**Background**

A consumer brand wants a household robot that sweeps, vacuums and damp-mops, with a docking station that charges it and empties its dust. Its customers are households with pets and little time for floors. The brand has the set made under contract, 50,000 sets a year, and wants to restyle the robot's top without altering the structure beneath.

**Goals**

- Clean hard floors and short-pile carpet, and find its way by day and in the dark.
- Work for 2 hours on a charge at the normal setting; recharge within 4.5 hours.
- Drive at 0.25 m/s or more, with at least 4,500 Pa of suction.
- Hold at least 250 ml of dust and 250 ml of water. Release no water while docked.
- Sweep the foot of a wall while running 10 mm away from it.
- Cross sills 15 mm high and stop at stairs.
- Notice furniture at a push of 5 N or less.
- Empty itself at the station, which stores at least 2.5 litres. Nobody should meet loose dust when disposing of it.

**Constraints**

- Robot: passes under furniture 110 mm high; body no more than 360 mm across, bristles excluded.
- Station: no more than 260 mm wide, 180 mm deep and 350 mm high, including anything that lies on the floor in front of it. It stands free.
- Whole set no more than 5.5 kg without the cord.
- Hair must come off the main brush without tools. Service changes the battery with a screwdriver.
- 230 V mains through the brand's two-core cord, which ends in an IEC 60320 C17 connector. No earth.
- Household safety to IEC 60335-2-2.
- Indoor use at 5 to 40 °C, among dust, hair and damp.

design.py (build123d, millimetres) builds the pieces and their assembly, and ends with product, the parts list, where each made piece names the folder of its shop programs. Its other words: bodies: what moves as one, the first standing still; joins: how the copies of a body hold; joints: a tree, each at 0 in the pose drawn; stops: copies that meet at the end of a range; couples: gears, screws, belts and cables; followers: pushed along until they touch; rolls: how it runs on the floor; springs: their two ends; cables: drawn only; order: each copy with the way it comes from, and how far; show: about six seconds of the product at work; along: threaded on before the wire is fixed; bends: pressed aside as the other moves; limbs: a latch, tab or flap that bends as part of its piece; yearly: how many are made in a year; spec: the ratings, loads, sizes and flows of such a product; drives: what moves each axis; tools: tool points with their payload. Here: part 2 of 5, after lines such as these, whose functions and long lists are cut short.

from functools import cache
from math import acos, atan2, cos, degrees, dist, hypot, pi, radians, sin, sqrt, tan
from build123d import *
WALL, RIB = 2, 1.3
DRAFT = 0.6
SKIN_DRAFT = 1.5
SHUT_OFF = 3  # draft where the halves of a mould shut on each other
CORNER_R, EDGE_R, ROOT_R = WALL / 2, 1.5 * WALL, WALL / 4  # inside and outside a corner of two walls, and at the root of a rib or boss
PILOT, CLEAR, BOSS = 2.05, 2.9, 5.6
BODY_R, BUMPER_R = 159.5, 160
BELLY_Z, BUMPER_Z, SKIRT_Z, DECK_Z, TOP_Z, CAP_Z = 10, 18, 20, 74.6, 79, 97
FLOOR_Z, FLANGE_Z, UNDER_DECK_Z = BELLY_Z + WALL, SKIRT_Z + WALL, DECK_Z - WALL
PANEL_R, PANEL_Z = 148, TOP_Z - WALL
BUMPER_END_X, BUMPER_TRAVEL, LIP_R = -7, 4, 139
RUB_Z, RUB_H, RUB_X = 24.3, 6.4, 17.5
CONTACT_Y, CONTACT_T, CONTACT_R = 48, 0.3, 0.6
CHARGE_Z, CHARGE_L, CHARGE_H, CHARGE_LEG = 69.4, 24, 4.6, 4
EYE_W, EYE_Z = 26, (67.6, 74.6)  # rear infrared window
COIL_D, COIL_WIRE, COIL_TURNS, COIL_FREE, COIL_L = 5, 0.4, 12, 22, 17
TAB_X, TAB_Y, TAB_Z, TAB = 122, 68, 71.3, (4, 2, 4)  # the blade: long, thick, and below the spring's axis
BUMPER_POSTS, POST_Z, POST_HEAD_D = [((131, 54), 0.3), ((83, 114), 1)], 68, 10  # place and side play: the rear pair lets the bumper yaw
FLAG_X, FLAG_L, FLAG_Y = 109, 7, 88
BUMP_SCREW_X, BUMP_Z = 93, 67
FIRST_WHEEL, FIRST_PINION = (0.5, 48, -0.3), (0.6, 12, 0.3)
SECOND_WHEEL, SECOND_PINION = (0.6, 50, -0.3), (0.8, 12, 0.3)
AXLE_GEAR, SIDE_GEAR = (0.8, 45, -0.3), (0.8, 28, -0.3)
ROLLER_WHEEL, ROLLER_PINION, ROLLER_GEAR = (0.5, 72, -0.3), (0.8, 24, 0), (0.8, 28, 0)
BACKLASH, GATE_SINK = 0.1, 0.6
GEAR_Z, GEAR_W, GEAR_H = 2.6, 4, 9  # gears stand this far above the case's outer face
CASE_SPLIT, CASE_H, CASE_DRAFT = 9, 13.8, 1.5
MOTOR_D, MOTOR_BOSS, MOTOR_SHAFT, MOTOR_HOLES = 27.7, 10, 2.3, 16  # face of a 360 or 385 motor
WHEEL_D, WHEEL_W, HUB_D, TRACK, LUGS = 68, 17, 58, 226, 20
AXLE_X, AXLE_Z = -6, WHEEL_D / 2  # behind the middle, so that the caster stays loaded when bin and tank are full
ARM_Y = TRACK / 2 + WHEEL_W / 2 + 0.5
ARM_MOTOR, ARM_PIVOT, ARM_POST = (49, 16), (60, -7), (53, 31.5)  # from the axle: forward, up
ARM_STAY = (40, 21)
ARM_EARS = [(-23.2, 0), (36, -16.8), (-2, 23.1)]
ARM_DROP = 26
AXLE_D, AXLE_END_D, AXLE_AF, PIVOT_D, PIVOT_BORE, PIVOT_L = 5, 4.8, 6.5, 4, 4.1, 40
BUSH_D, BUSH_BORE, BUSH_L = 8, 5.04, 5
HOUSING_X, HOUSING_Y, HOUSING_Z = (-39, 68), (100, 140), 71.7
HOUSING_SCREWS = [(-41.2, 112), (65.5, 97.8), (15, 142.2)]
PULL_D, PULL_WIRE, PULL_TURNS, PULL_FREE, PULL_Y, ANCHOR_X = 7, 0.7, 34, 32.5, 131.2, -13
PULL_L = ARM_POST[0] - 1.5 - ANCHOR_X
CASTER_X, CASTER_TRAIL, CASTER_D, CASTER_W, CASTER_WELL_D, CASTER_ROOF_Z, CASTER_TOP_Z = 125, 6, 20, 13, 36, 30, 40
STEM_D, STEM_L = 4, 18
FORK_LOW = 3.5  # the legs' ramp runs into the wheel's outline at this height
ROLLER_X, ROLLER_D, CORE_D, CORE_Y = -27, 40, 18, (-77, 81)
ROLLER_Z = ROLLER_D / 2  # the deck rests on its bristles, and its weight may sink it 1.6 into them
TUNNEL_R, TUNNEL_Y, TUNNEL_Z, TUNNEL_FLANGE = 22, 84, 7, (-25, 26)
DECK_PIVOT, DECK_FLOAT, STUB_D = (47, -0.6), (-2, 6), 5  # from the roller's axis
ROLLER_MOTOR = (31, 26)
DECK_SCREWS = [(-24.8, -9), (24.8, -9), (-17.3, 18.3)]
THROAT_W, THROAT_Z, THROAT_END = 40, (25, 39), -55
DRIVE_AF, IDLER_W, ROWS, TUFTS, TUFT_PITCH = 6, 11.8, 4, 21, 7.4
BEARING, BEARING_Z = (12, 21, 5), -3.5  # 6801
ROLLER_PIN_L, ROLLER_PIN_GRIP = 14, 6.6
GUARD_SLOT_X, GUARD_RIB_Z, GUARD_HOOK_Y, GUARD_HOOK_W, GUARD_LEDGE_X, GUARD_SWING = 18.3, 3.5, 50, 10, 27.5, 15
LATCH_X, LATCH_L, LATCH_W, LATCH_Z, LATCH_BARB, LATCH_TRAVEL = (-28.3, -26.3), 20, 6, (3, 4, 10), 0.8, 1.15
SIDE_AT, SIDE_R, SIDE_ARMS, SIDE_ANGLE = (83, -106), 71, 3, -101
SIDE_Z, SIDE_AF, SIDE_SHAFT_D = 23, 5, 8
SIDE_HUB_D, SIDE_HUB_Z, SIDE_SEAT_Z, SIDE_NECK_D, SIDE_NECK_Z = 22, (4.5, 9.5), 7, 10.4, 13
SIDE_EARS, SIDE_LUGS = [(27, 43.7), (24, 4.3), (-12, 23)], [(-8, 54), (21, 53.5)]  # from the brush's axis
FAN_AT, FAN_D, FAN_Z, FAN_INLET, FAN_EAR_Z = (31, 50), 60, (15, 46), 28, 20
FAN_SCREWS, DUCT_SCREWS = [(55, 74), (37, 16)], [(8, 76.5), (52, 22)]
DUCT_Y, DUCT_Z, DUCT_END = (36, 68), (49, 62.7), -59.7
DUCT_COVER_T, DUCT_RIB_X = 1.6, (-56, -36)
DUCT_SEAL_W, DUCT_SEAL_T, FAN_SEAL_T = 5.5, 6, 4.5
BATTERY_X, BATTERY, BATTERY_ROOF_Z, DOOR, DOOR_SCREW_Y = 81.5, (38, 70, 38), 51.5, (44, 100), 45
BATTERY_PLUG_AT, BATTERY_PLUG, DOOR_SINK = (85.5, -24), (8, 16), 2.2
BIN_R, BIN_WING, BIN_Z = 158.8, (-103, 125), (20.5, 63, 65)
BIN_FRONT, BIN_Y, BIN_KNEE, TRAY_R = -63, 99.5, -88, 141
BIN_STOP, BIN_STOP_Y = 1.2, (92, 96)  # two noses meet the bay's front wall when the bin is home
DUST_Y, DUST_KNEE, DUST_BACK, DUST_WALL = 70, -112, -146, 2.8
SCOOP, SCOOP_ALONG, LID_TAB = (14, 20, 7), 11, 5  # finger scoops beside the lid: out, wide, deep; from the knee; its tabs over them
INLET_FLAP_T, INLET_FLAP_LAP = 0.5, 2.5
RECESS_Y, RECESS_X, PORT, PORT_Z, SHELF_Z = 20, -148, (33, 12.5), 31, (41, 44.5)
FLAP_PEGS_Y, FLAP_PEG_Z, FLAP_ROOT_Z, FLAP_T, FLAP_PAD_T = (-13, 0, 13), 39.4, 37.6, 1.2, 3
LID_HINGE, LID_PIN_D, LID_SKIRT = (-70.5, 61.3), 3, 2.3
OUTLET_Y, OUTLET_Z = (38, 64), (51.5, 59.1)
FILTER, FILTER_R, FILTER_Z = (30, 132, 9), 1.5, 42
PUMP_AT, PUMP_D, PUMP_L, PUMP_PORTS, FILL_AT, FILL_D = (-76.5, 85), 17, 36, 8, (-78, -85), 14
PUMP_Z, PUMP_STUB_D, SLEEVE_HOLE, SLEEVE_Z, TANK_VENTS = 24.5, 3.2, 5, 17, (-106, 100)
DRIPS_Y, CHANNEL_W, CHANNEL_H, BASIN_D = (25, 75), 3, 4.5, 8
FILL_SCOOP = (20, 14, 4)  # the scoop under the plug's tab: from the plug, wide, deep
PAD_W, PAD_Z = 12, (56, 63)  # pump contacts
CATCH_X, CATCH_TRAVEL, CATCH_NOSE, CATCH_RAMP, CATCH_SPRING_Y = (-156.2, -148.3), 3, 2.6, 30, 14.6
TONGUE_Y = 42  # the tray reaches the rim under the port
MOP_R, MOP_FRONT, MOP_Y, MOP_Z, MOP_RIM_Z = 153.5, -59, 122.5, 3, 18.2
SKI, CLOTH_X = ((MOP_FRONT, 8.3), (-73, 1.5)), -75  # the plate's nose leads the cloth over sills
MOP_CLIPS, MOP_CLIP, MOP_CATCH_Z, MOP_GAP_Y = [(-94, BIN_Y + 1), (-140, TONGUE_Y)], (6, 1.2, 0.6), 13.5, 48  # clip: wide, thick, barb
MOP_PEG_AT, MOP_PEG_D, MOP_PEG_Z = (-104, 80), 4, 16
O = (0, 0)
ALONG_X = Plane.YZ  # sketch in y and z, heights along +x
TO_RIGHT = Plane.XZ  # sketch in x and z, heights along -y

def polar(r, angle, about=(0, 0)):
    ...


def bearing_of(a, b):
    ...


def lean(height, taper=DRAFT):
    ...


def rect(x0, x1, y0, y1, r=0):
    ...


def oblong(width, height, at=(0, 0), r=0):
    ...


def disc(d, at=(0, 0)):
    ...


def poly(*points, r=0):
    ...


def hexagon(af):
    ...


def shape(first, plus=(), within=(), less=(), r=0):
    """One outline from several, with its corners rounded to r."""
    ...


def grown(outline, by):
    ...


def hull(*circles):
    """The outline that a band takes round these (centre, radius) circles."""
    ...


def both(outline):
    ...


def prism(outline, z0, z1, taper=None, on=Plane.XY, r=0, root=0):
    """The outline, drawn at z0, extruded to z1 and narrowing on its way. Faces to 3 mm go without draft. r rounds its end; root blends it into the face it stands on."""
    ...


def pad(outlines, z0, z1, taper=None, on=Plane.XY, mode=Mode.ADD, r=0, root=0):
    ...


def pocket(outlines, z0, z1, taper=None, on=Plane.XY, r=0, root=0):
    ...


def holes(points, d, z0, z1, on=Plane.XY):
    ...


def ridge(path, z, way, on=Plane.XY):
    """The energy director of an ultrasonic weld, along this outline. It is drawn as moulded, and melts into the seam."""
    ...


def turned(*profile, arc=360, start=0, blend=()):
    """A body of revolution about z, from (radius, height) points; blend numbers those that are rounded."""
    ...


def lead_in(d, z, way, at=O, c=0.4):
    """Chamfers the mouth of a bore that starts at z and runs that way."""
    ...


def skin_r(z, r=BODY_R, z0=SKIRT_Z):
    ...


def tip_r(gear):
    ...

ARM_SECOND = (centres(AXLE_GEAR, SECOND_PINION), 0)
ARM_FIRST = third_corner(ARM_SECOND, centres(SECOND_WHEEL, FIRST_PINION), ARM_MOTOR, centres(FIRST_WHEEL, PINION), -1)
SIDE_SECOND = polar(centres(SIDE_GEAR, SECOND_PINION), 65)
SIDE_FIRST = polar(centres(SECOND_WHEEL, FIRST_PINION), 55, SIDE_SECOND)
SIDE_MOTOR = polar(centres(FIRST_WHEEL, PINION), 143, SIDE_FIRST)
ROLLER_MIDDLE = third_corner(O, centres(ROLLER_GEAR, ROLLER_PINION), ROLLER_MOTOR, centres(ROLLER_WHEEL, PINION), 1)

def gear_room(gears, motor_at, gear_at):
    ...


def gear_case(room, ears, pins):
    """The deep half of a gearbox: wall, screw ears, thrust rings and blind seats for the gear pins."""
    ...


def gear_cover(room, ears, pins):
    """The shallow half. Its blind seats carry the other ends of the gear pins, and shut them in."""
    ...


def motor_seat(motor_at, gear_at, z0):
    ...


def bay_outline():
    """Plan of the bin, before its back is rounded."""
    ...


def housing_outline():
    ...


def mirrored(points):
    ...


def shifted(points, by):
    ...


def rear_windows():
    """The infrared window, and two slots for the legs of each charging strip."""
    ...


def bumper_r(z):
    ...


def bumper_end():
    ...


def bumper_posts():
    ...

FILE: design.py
def make_bumper():
    lip, top, blade_end = DECK_Z + 0.2, TOP_Z - 0.3, TAB_Z - TAB[2]
    with BuildPart() as part:
        add(turned((BUMPER_R - WALL, BUMPER_Z), (BUMPER_R, BUMPER_Z), (bumper_r(top), top), (154.8, top), (152.3, PANEL_Z - 0.3), (LIP_R, PANEL_Z - 0.3), (LIP_R, lip), (153, lip),
                   (155.3, top - WALL), (bumper_r(top - WALL) - WALL, top - WALL), arc=200, start=-100, blend=(4, 9)))
        fillet(part.edges().group_by(Axis.Z)[-1].sort_by(SortBy.LENGTH)[-1], 1.6)
        add(bumper_end(), mode=Mode.SUBTRACT)
        # posts that screws hold under the deck, blades for the springs, and sensor flags
        pad([disc(BOSS + 2, p) for p in bumper_posts()], lip, PANEL_Z - 0.3)
        pad([disc(BOSS + 0.12, p) for p in bumper_posts()], lip, POST_Z)
        holes(bumper_posts(), PILOT, POST_Z, PANEL_Z)
        pad(both(rect(TAB_X - 0.04, TAB_X + TAB[0], TAB_Y - TAB[1] / 2, TAB_Y + TAB[1] / 2)), lip, blade_end)
        pocket(poly((TAB_X - 1, blade_end + 2.2), (TAB_X + 1.2, blade_end), (TAB_X - 1, blade_end)), -TAB_Y - 3, TAB_Y + 3, 0, TO_RIGHT)
        pad(both(rect(FLAG_X, FLAG_X + FLAG_L, FLAG_Y - 1.05, FLAG_Y + 1.05)), lip, BUMP_Z - 4)
    return part.part


def make_rub_strip():
    low, high = RUB_Z - RUB_H / 2, RUB_Z + RUB_H / 2
    with BuildPart() as part:
        add(turned((bumper_r(low), low), (bumper_r(low) + 1, low), (bumper_r(RUB_Z) + 1.6, RUB_Z - 2), (bumper_r(RUB_Z) + 1.7, RUB_Z), (bumper_r(RUB_Z) + 1.6, RUB_Z + 2), (bumper_r(high) + 1, high), (bumper_r(high), high), arc=176, start=-88))
        pad(hull(((RUB_X + RUB_H / 2, RUB_Z), RUB_H / 2 + 0.1), ((200, RUB_Z), RUB_H / 2 + 0.1)), -170, 170, 0, TO_RIGHT, Mode.INTERSECT)
    return part.part


def make_rear_window():
    with BuildPart() as part:
        add(turned((skin_r(EYE_Z[0]) - WALL, EYE_Z[0]), (skin_r(EYE_Z[0]), EYE_Z[0]), (skin_r(EYE_Z[1]), EYE_Z[1]), (skin_r(EYE_Z[1]) - WALL, EYE_Z[1]), arc=20, start=170))
        pad(grown(rear_windows()[0], -0.05), -165, -150, 0, ALONG_X, Mode.INTERSECT)
        pad(disc(2.4, (EYE_W / 2 - 2, sum(EYE_Z) / 2)), WALL / 2 - skin_r(EYE_Z[1]), WALL + 0.6 - skin_r(EYE_Z[1]), on=ALONG_X)  # land for the gate
    return part.part


def channel(length, height, legs, r=CONTACT_R):
    """A U of contact strip along x, its face at z = 0 and its legs toward -z."""
    outer = rect(-height / 2, height / 2, -2 * legs, 0, r + CONTACT_T)
    inner = rect(-height / 2 + CONTACT_T, height / 2 - CONTACT_T, -3 * legs, -CONTACT_T, r)
    pad(shape(outer, within=[rect(-20, 20, -legs, 1)], less=[inner]), -length / 2, length / 2, 0, ALONG_X)


def make_charging_strip():
    with BuildPart() as part:
        channel(CHARGE_L, CHARGE_H, CHARGE_LEG)
    return part.part


def make_battery_door():
    screws = mirrored([(0, DOOR_SCREW_Y)])
    with BuildPart() as part:
        pad(oblong(*DOOR, O, 4), 0, WALL)
        pad([oblong(BATTERY[0] - 4, 1.2, (0, y)) for y in (-24, 0, 24)], WALL, WALL + 1)
        pad([disc(8.4, p) for p in screws], WALL, WALL + DOOR_SINK)
        holes(screws, 5.4, 0, DOOR_SINK)
        holes(screws, CLEAR, DOOR_SINK, WALL + DOOR_SINK)
    return part.part


def coil(d, wire, length):
    pad(shape(disc(d), less=[disc(d - 2 * wire)]), 0, length, 0)


def make_return_spring():
    with BuildPart() as part:
        coil(COIL_D, COIL_WIRE, COIL_L)
    return part.part


def make_arm_spring():
    with BuildPart() as part:
        coil(PULL_D, PULL_WIRE, PULL_L)
    return part.part


# ======== Drive wheels and caster ========

ARM_PINS = [ARM_SECOND, ARM_FIRST]
PIVOT_ENDS = (HOUSING_Y[0] + 3, 135.4)  # the arm's pivot tube, in y: its ends take the side thrust on the housing's walls


@cache
def arm_room():
    return gear_room([(O, AXLE_GEAR), (ARM_SECOND, SECOND_WHEEL), (ARM_FIRST, FIRST_WHEEL)], ARM_MOTOR, ARM_FIRST)


def other_hand(piece):
    with BuildPart() as part:
        add(piece)
        mirror(about=Plane.XZ, mode=Mode.REPLACE)
    return part.part


@cache
def make_right_arm():
    """Gear case and swing arm in one, about the wheel's axle; z points outboard."""
    with BuildPart() as part:
        pad([hull((ARM_PIVOT, 4.6), (ARM_FIRST, 10), (ARM_MOTOR, 7)), hull((ARM_POST, 3), (ARM_MOTOR, 7), (ARM_STAY, 3))], 0, WALL)
        pad([Pos(*ARM_PIVOT) * Rot(0, 0, bearing_of(ARM_PIVOT, ARM_FIRST)) * rib for rib in both(rect(0, 12, 2, 4))], WALL, CASE_SPLIT - 1, CASE_DRAFT)
        pad(hull(*(((ARM_POST[0] + 0.45, y), 1.9) for y in (ARM_POST[1], ARM_MOTOR[1]))), WALL, CASE_SPLIT - 0.7)  # carries the spring's post up to the hook
        pad(hull((ARM_POST, 1), (ARM_STAY, 1)), WALL, 5.4)
        gear_case(arm_room(), ARM_EARS, ARM_PINS)
        motor_seat(ARM_MOTOR, ARM_FIRST, 0)
        pad(disc(12), 0, WALL - BUSH_L)
        pad(disc(8.4, ARM_PIVOT), 0, PIVOT_ENDS[0] - ARM_Y, 1)
        pad(disc(8.4, ARM_PIVOT), WALL, PIVOT_ENDS[1] - ARM_Y, 1)
        pad(disc(3.16, ARM_POST), WALL, 12.5)
        holes([O], BUSH_D - 0.08, -BUSH_L, WALL)
        lead_in(BUSH_D - 0.08, WALL, -1)
        holes([ARM_PIVOT], PIVOT_BORE, -30, 30)
    return part.part


def make_left_arm():
    return other_hand(make_right_arm())


@cache
def make_right_arm_cover():
    with BuildPart() as part:
        gear_cover(arm_room(), ARM_EARS, ARM_PINS)
        pad(disc(12), CASE_H - WALL, CASE_H - BUSH_L)
        pad(disc(11), CASE_H, CASE_H + 1)  # shuts in the bush
        holes([O], BUSH_D - 0.08, 0, CASE_H)
        lead_in(BUSH_D - 0.08, CASE_H - BUSH_L, 1)
    return part.part


def make_left_arm_cover():
    return other_hand(make_right_arm_cover())


def swung(point, angle=ARM_DROP):
    """Where a point of the arm lies once the wheel has dropped."""
    return polar(dist(point, ARM_PIVOT), bearing_of(ARM_PIVOT, point) + angle, ARM_PIVOT)


def motor_window():
    """The wheel motor passes through the housing's inner wall; the window's rear edge stops the drop."""
    back, up = swung(ARM_MOTOR)[0] - MOTOR_D / 2, (ARM_MOTOR[0], ARM_MOTOR[1] + AXLE_Z)
    return shape(rect(back, back + MOTOR_D + 1, FLANGE_Z - 2, up[1] + MOTOR_D / 2 + 1), plus=[disc(MOTOR_D + 1.6, up)])


def spring_slot():
    return prism(rect(ANCHOR_X - 9, ARM_POST[0] + 2, PULL_Y - 3.8, PULL_Y + 3.8), HOUSING_Z, AXLE_Z + ARM_POST[1] + 1.5)


@cache
def make_left_wheel_housing():
    """About the point of the floor under the axle's middle."""
    pivot, pull_z, deck_pivot_x = (ARM_PIVOT[0], ARM_PIVOT[1] + AXLE_Z), AXLE_Z + ARM_POST[1], ROLLER_X + DECK_PIVOT[0] - AXLE_X
    up_stop = AXLE_Z + ARM_EARS[2][1] + BOSS / 2 + 0.1
    with BuildPart() as part:
        pad(housing_outline(), FLANGE_Z, HOUSING_Z, SKIN_DRAFT)
        pocket(grown(housing_outline(), -WALL), FLANGE_Z, HOUSING_Z - WALL, SKIN_DRAFT, r=CORNER_R)
        pad([disc(BOSS + 0.6, p) for p in HOUSING_SCREWS], FLANGE_Z, FLANGE_Z + 9)
        holes(HOUSING_SCREWS, PILOT, FLANGE_Z, FLANGE_Z + 7.5)
        pad(rect(deck_pivot_x - 5.4, deck_pivot_x + 0.1, 89.2, HOUSING_Y[0] + 1), FLANGE_Z, FLANGE_Z + WALL)  # caps the brush deck's pivot
        pad(oblong(8, 2, (ARM_EARS[2][0], ARM_Y + 1.6)), HOUSING_Z - WALL, up_stop)  # takes the robot's weight
        pad(rect(ANCHOR_X - 3, ANCHOR_X + 0.05, PULL_Y - 6, HOUSING_Y[1] - 2), HOUSING_Z - WALL, pull_z - 1.5)  # the spring hooks round this bar
        add(spring_slot(), mode=Mode.SUBTRACT)
        pocket(motor_window(), -HOUSING_Y[0] + 1, -HOUSING_Y[0] - 4, 0, TO_RIGHT)
        holes([pivot], PIVOT_D - 0.06, -HOUSING_Y[0] + 1, -HOUSING_Y[1], TO_RIGHT)
    return part.part


def make_right_wheel_housing():
    return other_hand(make_left_wheel_housing())


AXLE_ENDS = (-16.5, -4, WALL + 0.2, CASE_H - BUSH_L - 0.2, CASE_H - 0.3)


def make_axle():
    """Knurled end for the wheel, two journals, and a hexagon between them for the gear."""
    tip, step, collar, neck, end = AXLE_ENDS
    with BuildPart() as part:
        add(turned((0, tip), (AXLE_END_D / 2 - 0.4, tip), (AXLE_END_D / 2, tip + 0.4), (AXLE_END_D / 2, step - 0.3), (AXLE_D / 2 - 0.03, step), (AXLE_D / 2 - 0.03, end - 0.4), (AXLE_D / 2 - 0.43, end), (0, end)))
        pad(hexagon(AXLE_AF), collar, neck, 0)
    return part.part


def make_bush():
    bore, r = BUSH_BORE / 2, BUSH_D / 2
    with BuildPart() as part:
        add(turned((bore, 0), (r, 0), (r, BUSH_L), (bore, BUSH_L)))
    return part.part


def make_wheel_hub():
    """z runs from the closed inboard face to the open side, whose rim shields the bush from hair."""
    with BuildPart() as part:
        pad(disc(HUB_D), EDGE_R, 0, r=WALL)
        pad(disc(HUB_D), EDGE_R, WHEEL_W)
        pocket(disc(HUB_D - 2 * WALL - 0.4), WHEEL_W, WALL, r=CORNER_R)
        pad([Rot(0, 0, 60 * k) * rect(3, HUB_D / 2 - 1.5, -RIB / 2, RIB / 2) for k in range(6)], WALL, 11, root=ROOT_R)
        pad(disc(9.6), WALL, WHEEL_W - 3, root=CORNER_R)
        holes([O], AXLE_END_D - 0.06, WHEEL_W, 0)
        pocket(disc(AXLE_END_D + 0.8), 0, 6.5, CASE_DRAFT)
        lead_in(AXLE_END_D - 0.06, WHEEL_W - 3, -1)
    return part.part


def make_tyre():
    with BuildPart() as part:
        for way in (1, -1):
            lugs = [Rot(0, 0, 360 / LUGS * (k + (way < 0) / 2)) * oblong(10, 6.4, (WHEEL_D / 2 - 3, 0)) for k in range(LUGS)]
            pad(shape(disc(WHEEL_D - 3.6), plus=lugs, within=[disc(WHEEL_D)]), WHEEL_W / 2, WHEEL_W / 2 * (1 + way))
        pocket(disc(HUB_D - 1.2), 0, WHEEL_W)
        add(make_wheel_hub(), mode=Mode.SUBTRACT)  # it is moulded over the hub, and bonds to it
    return part.part


FORK_Z = (CASTER_D + 1.2, CASTER_ROOF_Z - 0.1)


def make_caster_fork():
    """The legs are skids: they lift the caster over a step that is too high for its wheel."""
    plate, toe = disc(CASTER_WELL_D - 2), sqrt(FORK_LOW * (CASTER_D - FORK_LOW)) - CASTER_TRAIL
    legs = both(shape(rect(-CASTER_TRAIL - 5, CASTER_WELL_D, CASTER_W / 2 + 0.5, CASTER_W / 2 + 3.5, 1), within=[grown(plate, -0.2)]))
    with BuildPart() as part:
        pad(legs, FORK_Z[0], FORK_LOW)
        pocket(poly((toe, FORK_LOW), (CASTER_WELL_D / 2 - 1.5, FORK_Z[0]), (CASTER_WELL_D, FORK_Z[0]), (CASTER_WELL_D, 0), (toe, 0)), -15, 15, 0, TO_RIGHT)
        pad(plate, FORK_Z[0], FORK_Z[0] + WALL)
        pad(disc(8.4), FORK_Z[0] + WALL, FORK_Z[1])
        holes([O], STEM_D - 0.08, FORK_Z[0], FORK_Z[1])
        lead_in(STEM_D - 0.08, FORK_Z[1], -1)
        holes([(-CASTER_TRAIL, CASTER_D / 2)], 2.94, -15, 15, TO_RIGHT)
    return part.part


def make_caster_roller():
    """Only its hub can touch the fork: the rim, which has the gate on its side, stands back."""
    r, half, rim = CASTER_D / 2, CASTER_W / 2, CASTER_W / 2 - GATE_SINK
    with BuildPart() as part:
        with BuildSketch(Plane.XZ):
            with BuildLine():
                ThreePointArc((r - 1.4, -rim), (r - 0.4, -rim / 2), (r, 0))
                ThreePointArc((r, 0), (r - 0.4, rim / 2), (r - 1.4, rim))
                Polyline((r - 1.4, rim), (r / 2, rim), (r / 2, half), (1.58, half), (1.58, -half), (r / 2, -half), (r / 2, -rim), (r - 1.4, -rim))
            make_face()
        revolve(axis=Axis.Z)
        for way in (1, -1):
            add(turned((3.4, way * half), (r - 3.4, way * half), (r - 3.6, way), (3.6, way)), mode=Mode.SUBTRACT)
    return part.part


def make_caster_stem():
    with BuildPart() as part:
        add(turned((0, -STEM_L), (STEM_D / 2 - 0.4, -STEM_L), (STEM_D / 2, 0.4 - STEM_L), (STEM_D / 2, 0), (3.4, 0), (3.4, 1.2), (3.1, 1.5), (0, 1.5)))
    return part.part


# ======== Main roller and its floating deck ========


def arch(r, floor):
    """Section of the tunnel about the roller's axis."""
    x = r + lean(ROLLER_Z - floor, 3)
    return shape(hull(((0, 0), r), ((-x + 1, floor - ROLLER_Z - 2), 1), ((x - 1, floor - ROLLER_Z - 2), 1)), within=[rect(-40, 40, floor - ROLLER_Z, 40)])


def tunnel_room():
    return prism(arch(TUNNEL_R, TUNNEL_Z - 1), -TUNNEL_Y - 1, TUNNEL_Y + 1, 0, TO_RIGHT)


def throat(more=0):
    return rect(-THROAT_W / 2 - more, THROAT_W / 2 + more, THROAT_Z[0] - ROLLER_Z - more, THROAT_Z[1] - ROLLER_Z + more, 3 + more)


def latch_eye():
    return rect(LATCH_X[0] - 0.2, TUNNEL_FLANGE[0], GUARD_HOOK_Y - LATCH_W / 2 - 0.3, GUARD_HOOK_Y + LATCH_W / 2 + 0.3)


def make_brush_tunnel():
    """About the roller's axis."""
    floor, eye = TUNNEL_Z - ROLLER_Z, latch_eye().bounding_box()
    with BuildPart() as part:
        pad(arch(TUNNEL_R + WALL, TUNNEL_Z), -TUNNEL_Y, TUNNEL_Y, 0, TO_RIGHT)
        pad(rect(*TUNNEL_FLANGE, -TUNNEL_Y, TUNNEL_Y), floor, floor + WALL)
        pad(both(rect(0, GUARD_LEDGE_X, GUARD_HOOK_Y - GUARD_HOOK_W / 2, GUARD_HOOK_Y + GUARD_HOOK_W / 2)), floor, floor + WALL)  # ledges for the guard's hooks
        pad(both(shape(rect(LATCH_X[0] - 2.2, 0, eye.min.Y - 2.5, eye.max.Y + 2.5, 1), less=[latch_eye()])), floor, floor + WALL)  # keepers for its latches
        for (x, z), foot in zip(DECK_SCREWS, (floor, floor, 12)):
            pad(both(rect(x - 2.8, x + 2.8, TUNNEL_Y - 8.5, TUNNEL_Y + 2)), foot, z + 2.8)
        pad(oblong(80, 2 * TUNNEL_Y), floor, 40, 0, mode=Mode.INTERSECT)
        pad(throat(WALL), -8, THROAT_END - ROLLER_X, on=ALONG_X)
        add(tunnel_room(), mode=Mode.SUBTRACT)
        pocket(throat(-0.1), THROAT_END - ROLLER_X, -5, on=ALONG_X)
        for way in (1, -1):
            holes(DECK_SCREWS, PILOT, way * TUNNEL_Y, way * (TUNNEL_Y - 7), TO_RIGHT)
    return part.part


@cache
def roller_room():
    return gear_room([(O, ROLLER_GEAR), (ROLLER_MIDDLE, ROLLER_WHEEL)], ROLLER_MOTOR, ROLLER_MIDDLE)


ROLLER_EARS = [polar(tip_r(ROLLER_GEAR) + 4.6, 195), polar(tip_r(ROLLER_WHEEL) + 4.6, 100, ROLLER_MIDDLE), polar(tip_r(ROLLER_WHEEL) + 4.6, -40, ROLLER_MIDDLE)]


def deck_end():
    """The plate that closes one end of the tunnel and reaches forward to the pivot."""
    end = shape(arch(TUNNEL_R + WALL, TUNNEL_Z), plus=[*(disc(7.4, p) for p in DECK_SCREWS), hull((DECK_PIVOT, 4), ((18, 5), 9))])
    pad(end, 0, WALL)
    pad(disc(STUB_D, DECK_PIVOT), 5, 9.4, 1)
    pad(disc(7.6, DECK_PIVOT), WALL, 5, CASE_DRAFT)
    holes(DECK_SCREWS, CLEAR, 0, WALL)
    pocket(disc(3.6, DECK_PIVOT), 0, 3.6, 5)


def make_roller_gear_case():
    with BuildPart() as part:
        deck_end()
        gear_case(roller_room(), ROLLER_EARS, [ROLLER_MIDDLE])
        motor_seat(ROLLER_MOTOR, ROLLER_MIDDLE, 0)
        pad(disc(BEARING[1] + 4), 0, BEARING_Z, CASE_DRAFT)
        pad(disc(BEARING[1] + 2), WALL, GEAR_Z - 0.1)
        holes([O], BEARING[1] - 3, 0, GEAR_Z)
        holes([O], BEARING[1] - 0.08, BEARING_Z, BEARING_Z + BEARING[2])
        pocket(disc(BEARING[1] + 0.5), BEARING_Z, BEARING_Z + 2.2, 8)
    return part.part


def make_roller_gear_cover():
    with BuildPart() as part:
        gear_cover(roller_room(), ROLLER_EARS, [ROLLER_MIDDLE])
        pad(disc(4.1), CASE_H - WALL, GEAR_Z + GEAR_W + 0.5)  # thrust pin for the roller's gear
        holes([O], 2, GEAR_Z + GEAR_W + 0.5, GEAR_Z + GEAR_W + 0.5 + 2 * GATE_SINK)  # it bears round the gear's gate, not on it
    return part.part


DECK_REST = (-16, FLOOR_Z + 2 - ROLLER_Z + lean(DECK_PIVOT[0] + 16, -DECK_FLOAT[0]))


def make_deck_end():
    """The left end: a notch for the roller's idler, and a peg that lands on the chassis floor when the deck sinks."""
    with BuildPart() as part:
        deck_end()
        pad(disc(4.14, DECK_REST), WALL, 11)
        pocket(rect(-IDLER_W / 2 - 0.1, IDLER_W / 2 + 0.1, -20, IDLER_W / 2 + 0.1), 0, WALL)
        mirror(about=Plane.XZ, mode=Mode.REPLACE)
    return part.part


def make_roller_core():
    """z runs from the driven end to the idler's pin."""
    length = CORE_Y[1] - CORE_Y[0]
    with BuildPart() as part:
        pad(disc(CORE_D + 1.6), 0, length, 0.5)
        pocket(disc(CORE_D - 3), 0, length - WALL, 0.5)
        pad(disc(8.6), length - WALL, length - ROLLER_PIN_GRIP, CASE_DRAFT)
        holes([O], AXLE_D - 0.07, length, length - ROLLER_PIN_GRIP)
        lead_in(AXLE_D - 0.07, length, -1, c=0.5)
    return part.part


def make_roller_plug():
    with BuildPart() as part:
        pad(disc(CORE_D + 1.6), 0, -WALL)
        pad(disc(CORE_D - 2.94), 0, 8, 0.5)
        pad(oblong(DRIVE_AF, DRIVE_AF, O, 1), -WALL, -WALL - 7)
        pocket(disc(CORE_D - 7), 8, 0)
        pocket(disc(3), 0, -WALL - 5)
    return part.part


def make_roller_idler_cap():
    with BuildPart() as part:
        pad(disc(CORE_D + 2), 0, 2.4)
        pad(oblong(IDLER_W, IDLER_W, O, 1), 2.4, 8.4)
        holes([O], BUSH_D - 0.08, 0, BUSH_L)
        lead_in(BUSH_D - 0.08, 0, 1)
        holes([O], AXLE_D + 0.6, 0, 7.4)
    return part.part


def make_bristle_row():
    """A tufted strip: the tufts lean one way in the middle and the other way at the ends, in a chevron. Each row sweeps the gaps of the one before."""
    length = CORE_Y[1] - CORE_Y[0]
    core_r = lambda z: CORE_D / 2 + 0.8 - lean(z, 0.5)
    with BuildPart() as part:
        add(turned((core_r(2), 2), (core_r(2) + 2, 2), (core_r(length - 2) + 2, length - 2), (core_r(length - 2), length - 2), arc=28, start=-14))
        for k in range(TUFTS):
            z, slant = length / 2 + (k - (TUFTS - 1) / 2) * TUFT_PITCH, 36 - 72 * abs(2 * k / (TUFTS - 1) - 1)
            foot = core_r(z) + 1.1
            with Locations(Plane((foot, 0, z), z_dir=(*polar(1, slant), 0))):
                Cone(0.9, TUFT_PITCH / 4 + 0.2, ROLLER_D / 2 - foot + 3, align=(Align.CENTER, Align.CENTER, Align.MIN))
        pad(disc(ROLLER_D), 0, length, 0, mode=Mode.INTERSECT)  # trimmed to size
    return part.part


def barb_rooms():
    """Under the barbs of the guard's two hooks and two latches, where the mould's lower half rises to form them."""
    floor, (hook, latch) = TUNNEL_Z - ROLLER_Z, guard_barbs()
    under_hook = poly((hook[0][0], floor - WALL), *hook[:2], (hook[1][0] - 0.3, hook[1][1]), (hook[1][0] - 0.3, floor - WALL))
    under_latch = rect(LATCH_X[0], latch[1][0] - 1, floor - WALL, latch[1][1])
    return [prism(room, y - LATCH_W / 2 - more, y + LATCH_W / 2 + more, 0, TO_RIGHT) for room, more in ((under_hook, 0.3), (under_latch, 0)) for y in (GUARD_HOOK_Y, -GUARD_HOOK_Y)]


def guard_barbs():
    """Sections of a hook's barb, which slopes so that the guard can swing under it, and of a latch's."""
    catch, post, back = TUNNEL_Z + WALL + 0.1 - ROLLER_Z, GUARD_LEDGE_X + 0.2, LATCH_X[0]
    tip = back - 0.2 - LATCH_BARB
    return ([(post, catch), (post - 2.2, catch + lean(2.2, GUARD_SWING)), (post - 2.2, catch + 2.4), (post + 0.5, catch + 2.4), (post + 0.5, catch)],
            [(back + 0.5, catch), (tip, catch), (tip, catch + 0.4), (back + 0.2, catch + 2.4), (back + 0.5, catch + 2.4)])


LATCH_ROOT_Y = GUARD_HOOK_Y - LATCH_L


def make_brush_guard():
    """Frames the suction slot and holds the idler up. It hooks over the tunnel's front ledges; two thumb latches at the back spring into their keepers."""
    floor, (hook, latch) = TUNNEL_Z - ROLLER_Z, guard_barbs()
    (tab_z, low, high), top, front, tip_y = (z - ROLLER_Z for z in LATCH_Z), hook[2][1], GUARD_LEDGE_X + 0.2 + WALL, GUARD_HOOK_Y + LATCH_W / 2
    with BuildPart() as part:
        pad(rect(TUNNEL_FLANGE[0], front, -TUNNEL_Y + 0.2, TUNNEL_Y + 2.4, 2), floor - WALL, floor)
        pad(rect(-IDLER_W / 2 + 0.2, IDLER_W / 2 - 0.2, TUNNEL_Y + 0.2, TUNNEL_Y + 2.2), floor, -IDLER_W / 2)
        pocket([poly((s * IDLER_W / 2, floor + 1), (s * 3.5, -IDLER_W / 2), (s * IDLER_W, -IDLER_W / 2)) for s in (1, -1)], -TUNNEL_Y, -TUNNEL_Y - 3, 0, TO_RIGHT)
        pad(rect(-GUARD_SLOT_X - WALL, 0, CORE_Y[0] + 3.5, CORE_Y[1] - 3.5), floor - WALL, GUARD_RIB_Z - ROLLER_Z)
        pocket(rect(-GUARD_SLOT_X - 0.04, GUARD_SLOT_X + 0.04, CORE_Y[0] + 1, CORE_Y[1] - 1, 2), GUARD_RIB_Z - ROLLER_Z, floor)
        pad(both(oblong(WALL, GUARD_HOOK_W, (front - WALL / 2, GUARD_HOOK_Y))), floor, top)
        # each latch: a root that also stops the guard against the flange, a spring arm, a post and a thumb tab
        root, arm = rect(LATCH_X[0], TUNNEL_FLANGE[0] - 0.2, LATCH_ROOT_Y - 4, LATCH_ROOT_Y), rect(*LATCH_X, LATCH_ROOT_Y, tip_y)
        pad(both(shape(root, plus=[arm, rect(LATCH_X[0], TUNNEL_FLANGE[0] + 1, LATCH_ROOT_Y - 4, LATCH_ROOT_Y)])), floor - 0.2, low, DRAFT)
        pad(both(shape(root, plus=[rect(*LATCH_X, LATCH_ROOT_Y, tip_y - LATCH_W - 4)])), floor - 0.2, high)
        pad(both(rect(*LATCH_X, tip_y - LATCH_W, tip_y)), floor - 0.2, top)
        pad(both(rect(LATCH_X[0] + 0.2, LATCH_X[1] - 0.2, tip_y - 12, tip_y - 0.2)), low, tab_z, 1)
        for y in (GUARD_HOOK_Y, -GUARD_HOOK_Y):
            pad([poly(*hook), poly(*latch)], y - LATCH_W / 2 + 0.2, y + LATCH_W / 2 - 0.2, 0, TO_RIGHT)
        add(barb_rooms(), mode=Mode.SUBTRACT)
    return part.part


def make_guard_lip():
    with BuildPart() as part:
        pad(oblong(CORE_Y[1] - CORE_Y[0] - 6, TUNNEL_Z, O, 0.5), 0, 1)
    return part.part


BELLOWS_T, BELLOWS_SQUEEZE, BELLOWS_SLANT = 1, 1.4, 3  # the lip leans toward the bin at its top, which draws away as the deck rises
BELLOWS_LIP = Plane.XY.offset(THROAT_END - BIN_FRONT + BELLOWS_SQUEEZE).rotated((-BELLOWS_SLANT, 0, 0))
# each fold: its plane, how far it stands out round the throat, and how much further below it, so that the lip covers the bin's mouth with the deck up
BELLOWS_FOLDS = [(Plane.XY.offset(-3), WALL - 0.25, 0), (Plane.XY.offset(0.8), WALL - 0.25, 0), (Plane.XY.offset(3.4), WALL + 3, 1.2), (Plane.XY.offset(6.2), WALL - 1.6, 3.8), (BELLOWS_LIP, WALL + 1.1, 5.4)]


def bellows_rings(wall=0):
    return [plane * oblong(THROAT_W + 2 * (more + wall), THROAT_Z[1] - THROAT_Z[0] + 2 * (more + wall) + drop, (0, drop / 2), 3 + more + wall) for plane, more, drop in BELLOWS_FOLDS]

def make_throat_bellows():
    """Grips the tunnel's neck, and is drawn free: the bin's mouth presses it in, lightly enough for the deck to sink by its weight. z runs rearward from the neck's end."""
    with BuildPart() as part:
        loft(bellows_rings(BELLOWS_T), ruled=True)
        loft(bellows_rings(), ruled=True, mode=Mode.SUBTRACT)
    return part.part


# ======== Side brush ========

SIDE_PINS = [SIDE_SECOND, SIDE_FIRST]


@cache
def side_room():
    return gear_room([(O, SIDE_GEAR), (SIDE_SECOND, SECOND_WHEEL), (SIDE_FIRST, FIRST_WHEEL)], SIDE_MOTOR, SIDE_FIRST)


def make_side_gear_case():
    with BuildPart() as part:
        pad([hull((p, 3.6), (SIDE_MOTOR if p[0] < 0 else SIDE_FIRST, 6)) for p in SIDE_LUGS], 0, WALL)
        gear_case(side_room(), SIDE_EARS, SIDE_PINS)
        holes(SIDE_LUGS, CLEAR, 0, WALL)
        pad(disc(SIDE_NECK_D + 3.2), 0, SIDE_HUB_Z[1] + 0.5 - SIDE_Z, root=CORNER_R)
        pocket(disc(SIDE_NECK_D + 0.6), SIDE_HUB_Z[1] + 0.5 - SIDE_Z, SIDE_NECK_Z + 0.3 - SIDE_Z)  # shrouds the brush's neck against hair
        pad(disc(11), WALL, GEAR_Z - 0.1)
        pocket(disc(SIDE_SHAFT_D + 0.2), GEAR_Z, SIDE_HUB_Z[1] - SIDE_Z, 0.5)
    return part.part


def make_side_gear_cover():
    with BuildPart() as part:
        gear_cover(side_room(), SIDE_EARS, SIDE_PINS)
        motor_seat(SIDE_MOTOR, SIDE_FIRST, CASE_H - WALL)
    return part.part


SLEEVE_R, TUFT_ROOT = 38, 30  # where the bristles leave an arm, and where they begin inside it


def droop(r):
    """Height of an arm's middle at this radius."""
    return 0.6 + (SIDE_R - r) * tan(radians(6))


def make_side_brush():
    """A coned hub with a square socket and a sunk screw, and three drooping arms that are moulded round their tufts."""
    (low, high), r, neck = SIDE_HUB_Z, SIDE_HUB_D / 2, SIDE_NECK_D / 2
    seat = (SIDE_AF + 0.1) / 2 - lean(SIDE_NECK_Z - SIDE_SEAT_Z - WALL)
    arm = poly((8, droop(8) - 1.6), (SLEEVE_R, droop(SLEEVE_R) - 1.7), (SLEEVE_R, droop(SLEEVE_R) + 1.7), (8, droop(8) + 1.6))
    with BuildPart() as part:
        add(turned((0, low), (5, low), (r, droop(r) - 0.2), (r, high), (neck, high), (neck - 0.05, SIDE_NECK_Z), (0, SIDE_NECK_Z)))
        for k in range(SIDE_ARMS):
            pad(arm, -2.8, 2.8, 0, TO_RIGHT.rotated((0, 0, 360 * k / SIDE_ARMS)))
        add(side_tufts(), mode=Mode.SUBTRACT)
        pocket(oblong(SIDE_AF + 0.1, SIDE_AF + 0.1), SIDE_NECK_Z, SIDE_SEAT_Z + WALL)
        pocket([Rot(0, 0, 90 * k) * rect(1.1, seat, 1.1, seat) for k in range(4)], SIDE_SEAT_Z + WALL, SIDE_SEAT_Z + WALL - GATE_SINK)  # room for the gate on a corner of the square
        holes([O], 5.4, low, SIDE_SEAT_Z)
        holes([O], CLEAR, low, high)
    return part.part


@cache
def make_side_tuft():
    with BuildPart() as part:
        pad(poly((TUFT_ROOT, droop(TUFT_ROOT) - 0.7), (SIDE_R, 0), (SIDE_R, 1.2), (TUFT_ROOT, droop(TUFT_ROOT) + 0.7)), -1.8, 1.8, 0, TO_RIGHT)
    return part.part


def side_tufts():
    return [Rot(0, 0, 360 * k / SIDE_ARMS) * make_side_tuft() for k in range(SIDE_ARMS)]


# ======== Air duct ========


def duct_shapes(less=0):
    """The run from the bin, and the round end over the fan."""
    return [rect(DUCT_END - 5 * bool(less), FAN_AT[0] - 4, DUCT_Y[0] + less, DUCT_Y[1] - less), disc(FAN_INLET + 2 * WALL + 2.6 - 2 * less, FAN_AT)]


def duct_outline(less=0):
    run, end = duct_shapes(less)
    return shape(run, plus=[end])


def make_fan_duct():
    with BuildPart() as part:
        pad([hull((p, 3.6), (FAN_AT, 9)) for p in DUCT_SCREWS], DUCT_Z[0], DUCT_Z[0] + WALL)
        pad(duct_outline(), *DUCT_Z)
        pocket(duct_shapes(WALL), DUCT_Z[1], DUCT_Z[0] + WALL, r=CORNER_R)
        holes([FAN_AT], FAN_INLET, DUCT_Z[0], DUCT_Z[0] + WALL)
        holes(DUCT_SCREWS, CLEAR, *DUCT_Z)
    return part.part


def make_duct_cover():
    with BuildPart() as part:
        pad(grown(duct_outline(), -0.15), DUCT_Z[1], DUCT_Z[1] + DUCT_COVER_T)
        pad(shape(grown(duct_outline(WALL), -0.15), within=[rect(DUCT_END + 1, 90, 0, 90)], less=[grown(duct_outline(WALL), -1.35)]), DUCT_Z[1], DUCT_Z[1] - 1)
        add(ridge(duct_outline(WALL / 2), DUCT_Z[1], -1) & prism(grown(duct_outline(), -0.15), DUCT_Z[1], DUCT_Z[1] - 1))
    return part.part


def make_fan_ring():
    with BuildPart() as part:
        pad(shape(disc(FAN_INLET + 10), less=[disc(FAN_INLET)]), 0, FAN_SEAL_T, 0)
    return part.part


def make_duct_gasket():
    wide, high = DUCT_Y[1] - DUCT_Y[0] - 2 * WALL, DUCT_Z[1] - DUCT_Z[0] - WALL
    with BuildPart() as part:
        pad(shape(oblong(wide + 2 * DUCT_SEAL_W, high + 2 * DUCT_SEAL_W, O, 2), less=[oblong(wide, high, O, 1)]), 0, DUCT_SEAL_T, 0)
    return part.part


# ======== Bin, tank and mop ========


@cache
def bin_outline():
    return shape(bay_outline(), within=[disc(2 * BIN_R)], r=3)


@cache
def dust_outline():
    """The dust chamber."""
    half = [(BIN_FRONT - 2.5, DUST_Y), (DUST_KNEE, DUST_Y), (DUST_BACK, RECESS_Y + 4)]
    return poly(*half, *((x, -y) for x, y in reversed(half)), r=1.2)


@cache
def tray_outline():
    outline = shape(disc(2 * TRAY_R), plus=[rect(-170, 0, -TONGUE_Y, TONGUE_Y)], within=[rect(-170, 0, -BIN_Y - 1, BIN_Y + 1)])
    return grown(grown(outline, -WALL), WALL)


def pump_ports():
    """Outlet and inlet."""
    return [(PUMP_AT[0] + s * PUMP_PORTS / 2, PUMP_AT[1]) for s in (-1, 1)]


def port_cutters():
    """The emptying port in its recess, with three holes for the flap's pegs."""
    recess = prism(rect(-RECESS_Y, RECESS_Y, BIN_Z[0] + WALL + 0.4, SHELF_Z[0] + 0.2, 1), -165, RECESS_X, on=ALONG_X)
    pegs = [disc(2, (y, FLAP_PEG_Z)) for y in FLAP_PEGS_Y]
    return [recess, *(prism(o, RECESS_X, DUST_BACK + 1.5, 0, ALONG_X) for o in (oblong(*PORT, (0, PORT_Z), 2), *pegs))]


def mouth_cutters():
    """Where the dust comes in, and where the filtered air leaves."""
    mouths = rect(-THROAT_W / 2, THROAT_W / 2, THROAT_Z[0] + 1, THROAT_Z[1], 3), rect(*OUTLET_Y, *OUTLET_Z, 1)
    return [prism(mouth, BIN_FRONT + 3, BIN_FRONT - 4, 0, ALONG_X) for mouth in mouths]


def scoops(more=0, out=SCOOP[0]):
    """On the chamber's two slanting walls, where a finger gets under the lid's tabs."""
    along = bearing_of((DUST_KNEE, DUST_Y), (DUST_BACK, RECESS_Y + 4))
    place = Pos(*polar(SCOOP_ALONG, along, (DUST_KNEE, DUST_Y))) * Rot(0, 0, along - 90)
    return both(place * shape(rect(-20, DUST_WALL + out + more, -SCOOP[1] / 2 - more, SCOOP[1] / 2 + more, 5 + more), within=[rect(0.2, 40, -20, 20)]))


def inner_walls():
    return [grown(dust_outline(), DUST_WALL), rect(-160, DUST_BACK, -RECESS_Y - 3.4, RECESS_Y + 3.4), rect(PUMP_AT[0] - PUMP_D / 2 - 4.5, 0, DUST_Y, 110)]


def rim_blocks():
    """Just under the rim: round the scoops, and behind the lid's right trunnion."""
    return [*scoops(WALL), rect(LID_HINGE[0] - 4, BIN_FRONT - 1.5, -DUST_Y - 4.8, -DUST_Y - 1)]


def make_bin_body():
    """The dust chamber opens upward; the tank round it opens down into the tray."""
    low, high = BIN_Z[:2]
    pump_well = oblong(PUMP_D + 5, PUMP_D + 5, PUMP_AT, 2)
    inside = grown(bin_outline(), -1.2)
    with BuildPart() as part:
        pad(bin_outline(), low, high)
        pocket(grown(bin_outline(), -WALL), low, high)
        # inner walls and recesses
        pad(shape(inner_walls()[0], plus=inner_walls()[1:], within=[inside]), high, low)
        pad(rim_blocks(), high, high - SCOOP[2])
        pocket([dust_outline(), pump_well], high, low + WALL, r=0.75)
        pocket([shape(scoop, less=inner_walls()[:1]) for scoop in scoops()], high, high - SCOOP[2] + WALL, r=CORNER_R)
        holes(pump_ports(), SLEEVE_HOLE, low, low + WALL)
        pocket(shape(rect(-170, RECESS_X, -RECESS_Y, RECESS_Y), plus=[rect(-153.6, -150.4, -RECESS_Y - 1.5, RECESS_Y + 1.5)]), high, SHELF_Z[1])
        pad(both(disc(COIL_D - 1.2, (sum(CATCH_X) / 2, CATCH_SPRING_Y))), SHELF_Z[1], SHELF_Z[1] + 2)
        add([*port_cutters(), *mouth_cutters()], mode=Mode.SUBTRACT)
        pocket(oblong(5, PAD_W + 0.3, (BIN_FRONT - 1.5, PUMP_AT[1])), high, PAD_Z[0])
        pocket(hull((LID_HINGE, LID_PIN_D / 2 + 0.1), ((LID_HINGE[0], 70), LID_PIN_D / 2 + 0.4)), -DUST_Y - 2.8, DUST_Y + 2.8, 0, TO_RIGHT)
    return part.part


def wing_lips(inset):
    """Lips that set the tray and the top inside the tank's wings for welding, and hide the flash."""
    return both(shape(grown(bin_outline(), -inset), within=[rect(-170, BIN_KNEE - 5, TONGUE_Y + 4, 130)], less=[grown(bin_outline(), -inset - 1.4)]))


def make_tank_tray():
    low, outlet, sockets = BIN_Z[0], pump_ports()[0], mirrored([MOP_PEG_AT])
    floor = grown(grown(shape(tray_outline(), within=[bin_outline()]), -2 * WALL), WALL)
    with BuildPart() as part:
        pad(bin_outline(), low - WALL, low)
        add(prism(tray_outline(), low - WALL, FLOOR_Z, root=CORNER_R) & prism(bin_outline(), low - WALL, FLOOR_Z))
        pocket(floor, low, FLOOR_Z + WALL, r=CORNER_R)
        pad(wing_lips(WALL + 0.15), low, low + 1.2)
        add(ridge(grown(bin_outline(), -WALL / 2), low, 1))
        pad(disc(SLEEVE_HOLE + 3.4, outlet), FLOOR_Z + WALL, low, root=ROOT_R)
        holes([outlet], SLEEVE_HOLE, SLEEVE_Z - 0.8, low)
        lead_in(SLEEVE_HOLE, low, -1, outlet)
        holes([outlet], PUMP_STUB_D, FLOOR_Z, low)
        pad([oblong(48, RIB, (-104, y)) for y in (-45, 0, 45)], FLOOR_Z + WALL, low, root=ROOT_R)
        # sockets for the mop's pegs, and ledges for its clips
        pad([disc(MOP_PEG_D + 4, p) for p in sockets], FLOOR_Z + WALL, MOP_PEG_Z + 2.3, root=ROOT_R)
        pocket([disc(MOP_PEG_D + 0.3, p) for p in sockets], FLOOR_Z, MOP_PEG_Z + 0.5)
        for p in sockets:
            lead_in(MOP_PEG_D + 0.3, FLOOR_Z, 1, p, 0.6)
        pad([place * rect(-1.6, 0, -MOP_CLIP[0] / 2 - 0.5, MOP_CLIP[0] / 2 + 0.5) for place in mop_clips()], FLOOR_Z, MOP_CATCH_Z)
    return part.part


LID_NOSE = BIN_Z[2] - LID_HINGE[1]


@cache
def lid_outline(play=0):
    """Behind its hinge the lid is wider, and lies on the chamber's wall; its shoulders there need room to swing."""
    seated = shape(grown(dust_outline(), 0.7 + play), within=[rect(-170, LID_HINGE[0] - 7 + 5 * play, -90, 90)])
    grips = scoops() if play else scoops(-1, LID_TAB + 1)
    return shape(grown(dust_outline(), play - 0.3), plus=[seated, *grips], within=[rect(-170, LID_HINGE[0] + (LID_NOSE + 0.05) * bool(play), -90, 90)])


def top_seams():
    """Round each wing of the tank, on the middle of its walls."""
    wings = grown(bin_outline(), -WALL - lean(BIN_Z[1] - BIN_Z[0])).cut(*inner_walls(), *rim_blocks())
    return [grown(wing, 0.9) for wing in wings.faces()]


def make_tank_top():
    (high, top), (reach, wide, deep) = BIN_Z[1:], FILL_SCOOP
    scoop = (FILL_AT[0] - reach, FILL_AT[1])
    with BuildPart() as part:
        pad(grown(bin_outline(), -lean(high - BIN_Z[0])), high, top)
        pad(both(rect(BIN_FRONT - WALL, BIN_FRONT + BIN_STOP, *BIN_STOP_Y, ROOT_R)), high, top)
        pad(wing_lips(WALL + 0.6), high, high - 1.2)
        add([ridge(seam, high, -1) for seam in top_seams()])
        pad(oblong(1.8, 9, PUMP_AT), high, PUMP_Z + PUMP_L)  # presses the pump onto its seal
        pad(disc(wide + 2 * WALL, scoop), high, top - deep - WALL)
        holes(mirrored([TANK_VENTS]), 1, high, top)  # each wing of the tank breathes
        pocket(lid_outline(0.3), high, top)
        pocket(rect(CATCH_X[0] - 0.2, CATCH_X[0] + 5.5, -6.2, 6.2), high, top)
        holes([FILL_AT], FILL_D, high, top)
        pocket(shape(disc(FILL_D + 4.6, FILL_AT), plus=[rect(scoop[0], FILL_AT[0], FILL_AT[1] - 3.5, FILL_AT[1] + 3.5)]), top, top - 1)
        pocket(disc(wide, scoop), top, top - deep, 5)
    return part.part


def filter_outline():
    return oblong(*FILTER[:2], (BIN_FRONT - 5.4 - FILTER[0] / 2, 0))


def lid_window():
    return prism(rect(*OUTLET_Y, *OUTLET_Z), BIN_FRONT, LID_HINGE[0] + 1, 0, ALONG_X)


def make_bin_lid():
    """Swings on two trunnions. One skirt backs its seal; a deeper one holds the filter and opens toward the air outlet."""
    top, (x, z) = BIN_Z[2], LID_HINGE
    frame = filter_outline().bounding_box()
    with BuildPart() as part:
        pad(lid_outline(), top - WALL, top)
        pad(shape(rect(x - 9, x + LID_NOSE, z - 9, top, LID_NOSE), within=[rect(x - 2, x + 9, z - WALL, top + 1)]), -DUST_Y + 0.3, DUST_Y - 0.3, 0, TO_RIGHT)
        pad(shape(grown(dust_outline(), -LID_SKIRT - 0.05), within=[rect(-170, frame.min.X - 1, -90, 90)], less=[grown(dust_outline(), -LID_SKIRT - 1.4)]), top - WALL, top - WALL - 3)
        pad(rect(frame.min.X - 1.7, x - 1, frame.min.Y - 1.7, frame.max.Y + 1.7), top - 1, FILTER_Z)
        pad(rect(x - 1.5, x + LID_NOSE - 0.1, frame.min.Y - 1.5, frame.max.Y + 1.5), z - 1, FILTER_Z)
        add(prism(rect(frame.min.X - 1.68, x - 9, -DUST_Y, DUST_Y), top - WALL, FILTER_Z, root=CORNER_R) & prism(oblong(400, FILTER[1] + 2), FILTER_Z, top, 0))
        pocket(oblong(FILTER[0] + 0.08, FILTER[1] + 0.08, (frame.center().X, 0), FILTER_R), FILTER_Z, top - WALL, r=CORNER_R)
        add(lid_window(), mode=Mode.SUBTRACT)
        for way in (1, -1):
            pad(disc(LID_PIN_D, LID_HINGE), way * (DUST_Y - 1), way * (DUST_Y + 2.5), 0, TO_RIGHT)
        pad([rect(frame.min.X - 0.5, x - 10, y - 0.8, y + 0.8) for y in (-35, 0, 25)], top - WALL, FILTER_Z + FILTER[2] + 4, root=ROOT_R)
        stops = [rect(frame.min.X - 0.5, frame.min.X + 3, y - 0.85, y + 0.85) for y in (-50, -17, 12, 45)] + both(oblong(1.7, 3.5, (x - 6, frame.max.Y - 1.3)))
        pad(stops, top - 1, FILTER_Z + FILTER[2])  # take the suction on the filter
    return part.part


def make_bin_lid_seal():
    """Wipes into the dust chamber, and so also keeps the lid shut."""
    with BuildPart() as part:
        pad(shape(grown(dust_outline(), 0.9), within=[rect(-170, LID_HINGE[0] - 2.5, -90, 90)], less=[grown(dust_outline(), -LID_SKIRT)]), 0, 3)
    return part.part


def make_outlet_gasket():
    """Seals the lid along its hinge, and its window to the bin's outlet, where dust would otherwise pass the filter by."""
    hole = rect(*OUTLET_Y, *OUTLET_Z, 1)
    with BuildPart() as part:
        pad(shape(grown(hole, 3.2), plus=[rect(-DUST_Y + 0.1, DUST_Y - 0.1, OUTLET_Z[1] - 1, OUTLET_Z[1] + 3.2)], less=[hole]), 0, 2)
    return part.part


def make_inlet_flap():
    """Glued along its top edge, inside the mouth: the air lifts it, and it falls shut on the dirt. It hangs from its origin."""
    with BuildPart() as part:
        pad(rect(-THROAT_W / 2 - INLET_FLAP_LAP, THROAT_W / 2 + INLET_FLAP_LAP, THROAT_Z[0] + 1 - INLET_FLAP_LAP - THROAT_Z[1], 4, 2), 0, INLET_FLAP_T)
    return part.part


def make_pump_seal():
    """A pad under the pump, with a sleeve round each stub. The outlet's sleeve goes on into the tray's boss, and so seals the gap above it. z = 0 on the well's floor."""
    floor, stubs = BIN_Z[0] + WALL, shifted(pump_ports(), (-PUMP_AT[0], -PUMP_AT[1]))
    with BuildPart() as part:
        pad(disc(PUMP_D + 1), 0, PUMP_Z - floor + 0.3)
        for stub, end in zip(stubs, (SLEEVE_Z - floor, -WALL - 1)):
            add(Pos(*stub) * turned((0, 0), (SLEEVE_HOLE / 2 + 0.15, 0), (SLEEVE_HOLE / 2 + 0.15, end + 0.6), (SLEEVE_HOLE / 2 - 0.2, end), (0, end)))
        holes(stubs, PUMP_STUB_D - 0.2, SLEEVE_Z - floor, PUMP_Z)
    return part.part


def thumb_pocket():
    low = SHELF_Z[1] + CATCH_TRAVEL + WALL
    return prism(rect(-10, 10, low, BIN_Z[1] - WALL, 1), CATCH_X[0] - 4, CATCH_X[1] - 1.8, on=ALONG_X, r=0.8)


def make_bin_catch():
    """A thumb in its pocket presses it down, against a spring at each side."""
    back, front = CATCH_X
    low, high, top, crest = SHELF_Z[1] + CATCH_TRAVEL, *BIN_Z[1:], back + 0.8
    foot = crest + CATCH_NOSE / tan(radians(CATCH_RAMP))
    with BuildPart() as part:
        pad(shape(rect(back, front, -RECESS_Y + 0.4, RECESS_Y - 0.4), plus=[rect(-153.4, -150.6, -RECESS_Y - 1.1, RECESS_Y + 1.1)]), low, high)
        pad(rect(back - 2, back + 1, -9, 9, 1), low, low + WALL)
        pad(poly((back + 0.25, high), (foot + 0.1, high), (foot, top), (crest, top + CATCH_NOSE), (back + 0.3, top + CATCH_NOSE)), -6, 6, 0, TO_RIGHT)
        pocket(both(oblong(COIL_D + 0.6, COIL_D + 0.6, ((back + front) / 2, CATCH_SPRING_Y), 2)), low, SHELF_Z[1] + COIL_L, r=ROOT_R)
        add(thumb_pocket(), mode=Mode.SUBTRACT)
    return part.part


def make_emptying_flap():
    """Hangs on barbed pegs and bends outward when the tower sucks; the pad keeps the robot's fan from drawing it in. z points into the bin."""
    low, wall = BIN_Z[0] + WALL + 0.7, DUST_BACK - RECESS_X + lean(BIN_Z[1] - FLAP_PEG_Z)
    with BuildPart() as part:
        pad(rect(-RECESS_Y + 1.2, RECESS_Y - 1.2, low, SHELF_Z[0] - 0.2, 1), -FLAP_T, 0)
        pad(rect(-RECESS_Y + 1.6, RECESS_Y - 1.6, low + 0.4, FLAP_ROOT_Z - 2, 1), -FLAP_T, -FLAP_PAD_T)
        add([Pos(y, FLAP_PEG_Z) * turned((0, 0), (1, 0), (1, wall + 0.05), (1.4, wall + 0.05), (1.4, wall + 0.6), (0.7, wall + 2), (0, wall + 2)) for y in FLAP_PEGS_Y])
    return part.part


def make_fill_plug():
    with BuildPart() as part:
        pad(shape(disc(FILL_D + 4), plus=[rect(1 - FILL_SCOOP[0], 0, -3, 3, 2.5)]), -1, 0)
        pad(disc(FILL_D + 0.4), -1, -5, 2)
        pocket(disc(FILL_D - 3.6), -5, -1.4, 2)
    return part.part


@cache
def mop_outline():
    return shape(disc(2 * MOP_R), within=[rect(-170, MOP_FRONT, -MOP_Y, MOP_Y)], r=8)


def mop_clips():
    """The edges of the tray's four ledges, each with its x pointing away from the tray."""
    return [Pos(x, s * (y + MOP_CLIP[2])) * Rot(0, 0, s * 90) for x, y in MOP_CLIPS for s in (1, -1)]


def clip_section():
    """The barb leads in at 30 degrees and holds at 45: the plate presses on, and each clip lets go at about 10 N."""
    barb, lead = MOP_CLIP[2], MOP_CLIP[2] / tan(radians(30))
    return [(0.05, MOP_CATCH_Z - 0.05), (0.05 - barb, MOP_CATCH_Z - 0.05 + barb), (0.05 - barb, MOP_CATCH_Z + barb + 0.3), (0.2, MOP_CATCH_Z + barb + lead + 0.5)]


def clip_windows():
    """Through which the mould forms the barbs."""
    root, tip = clip_section()[:2]
    section = poly((0.05, MOP_Z), (0.05, MOP_Z + WALL), (0.05 + lean(root[1] - 0.15 - MOP_Z - WALL), root[1] - 0.15), tip, (-3, tip[1]), (-3, MOP_Z))
    half, flare = MOP_CLIP[0] / 2, lean(tip[1] - MOP_Z, SHUT_OFF)
    window = prism(section, -2 * half, 2 * half, 0, TO_RIGHT) & prism(rect(-1.4 - flare, 3, 0.25 - half - flare, half - 0.25 + flare), MOP_Z, MOP_RIM_Z, SHUT_OFF)
    return [place * window for place in mop_clips()]


def under_mop(rise=0):
    """What lies below the plate, or below its inner face: flat over the cloth, and a ski ahead of it."""
    (nose, heel), slope = SKI, (SKI[0][1] - SKI[1][1]) / (SKI[0][0] - SKI[1][0])
    flat = [(heel[0] + (MOP_Z - heel[1]) / slope, MOP_Z)] if rise else [(CLOTH_X + 0.2, MOP_Z), (CLOTH_X + 0.2, heel[1]), heel]
    section = poly((-170, -5), (-170, MOP_Z), *flat, (nose[0] + 2, nose[1] + 2 * slope), (nose[0] + 2, -5))
    return prism(Pos(0, rise) * section, -140, 140, 0, TO_RIGHT)


def channels(more=0):
    """From a basin under the tank's outlet the water's way forks twice, so that it is equally long to all four holes."""
    (x, y), pitch, half, fork = pump_ports()[0], CHANNEL_W + RIB, CHANNEL_W / 2 + more, sum(DRIPS_Y) / 2
    runs = [(x, x, 0, y), (x - pitch, x, 0, 0), (x - pitch, x - pitch, -fork, fork), *((x - 2 * pitch, x - pitch, s * fork, s * fork) for s in (1, -1)),
            (x - 2 * pitch, x - 2 * pitch, *DRIPS_Y), (x - 2 * pitch, x - 2 * pitch, -DRIPS_Y[1], -DRIPS_Y[0])]
    return shape(disc(BASIN_D + 2 * more, (x, y)), plus=[rect(x0 - half, x1 + half, y0 - half, y1 + half) for x0, x1, y0, y1 in runs])


def mop_reliefs():
    """Where the rim is cut down: under the chassis in front, and round the tank's tongue behind."""
    low = BELLY_Z - 0.5
    return [prism(poly((-67, low), (0, low), (0, 30), (-84, 30)), -150, 150, 0, TO_RIGHT), prism(rect(-180, -130, -MOP_GAP_Y - 0.4, MOP_GAP_Y + 0.4), MOP_RIM_Z, low, SHUT_OFF)]
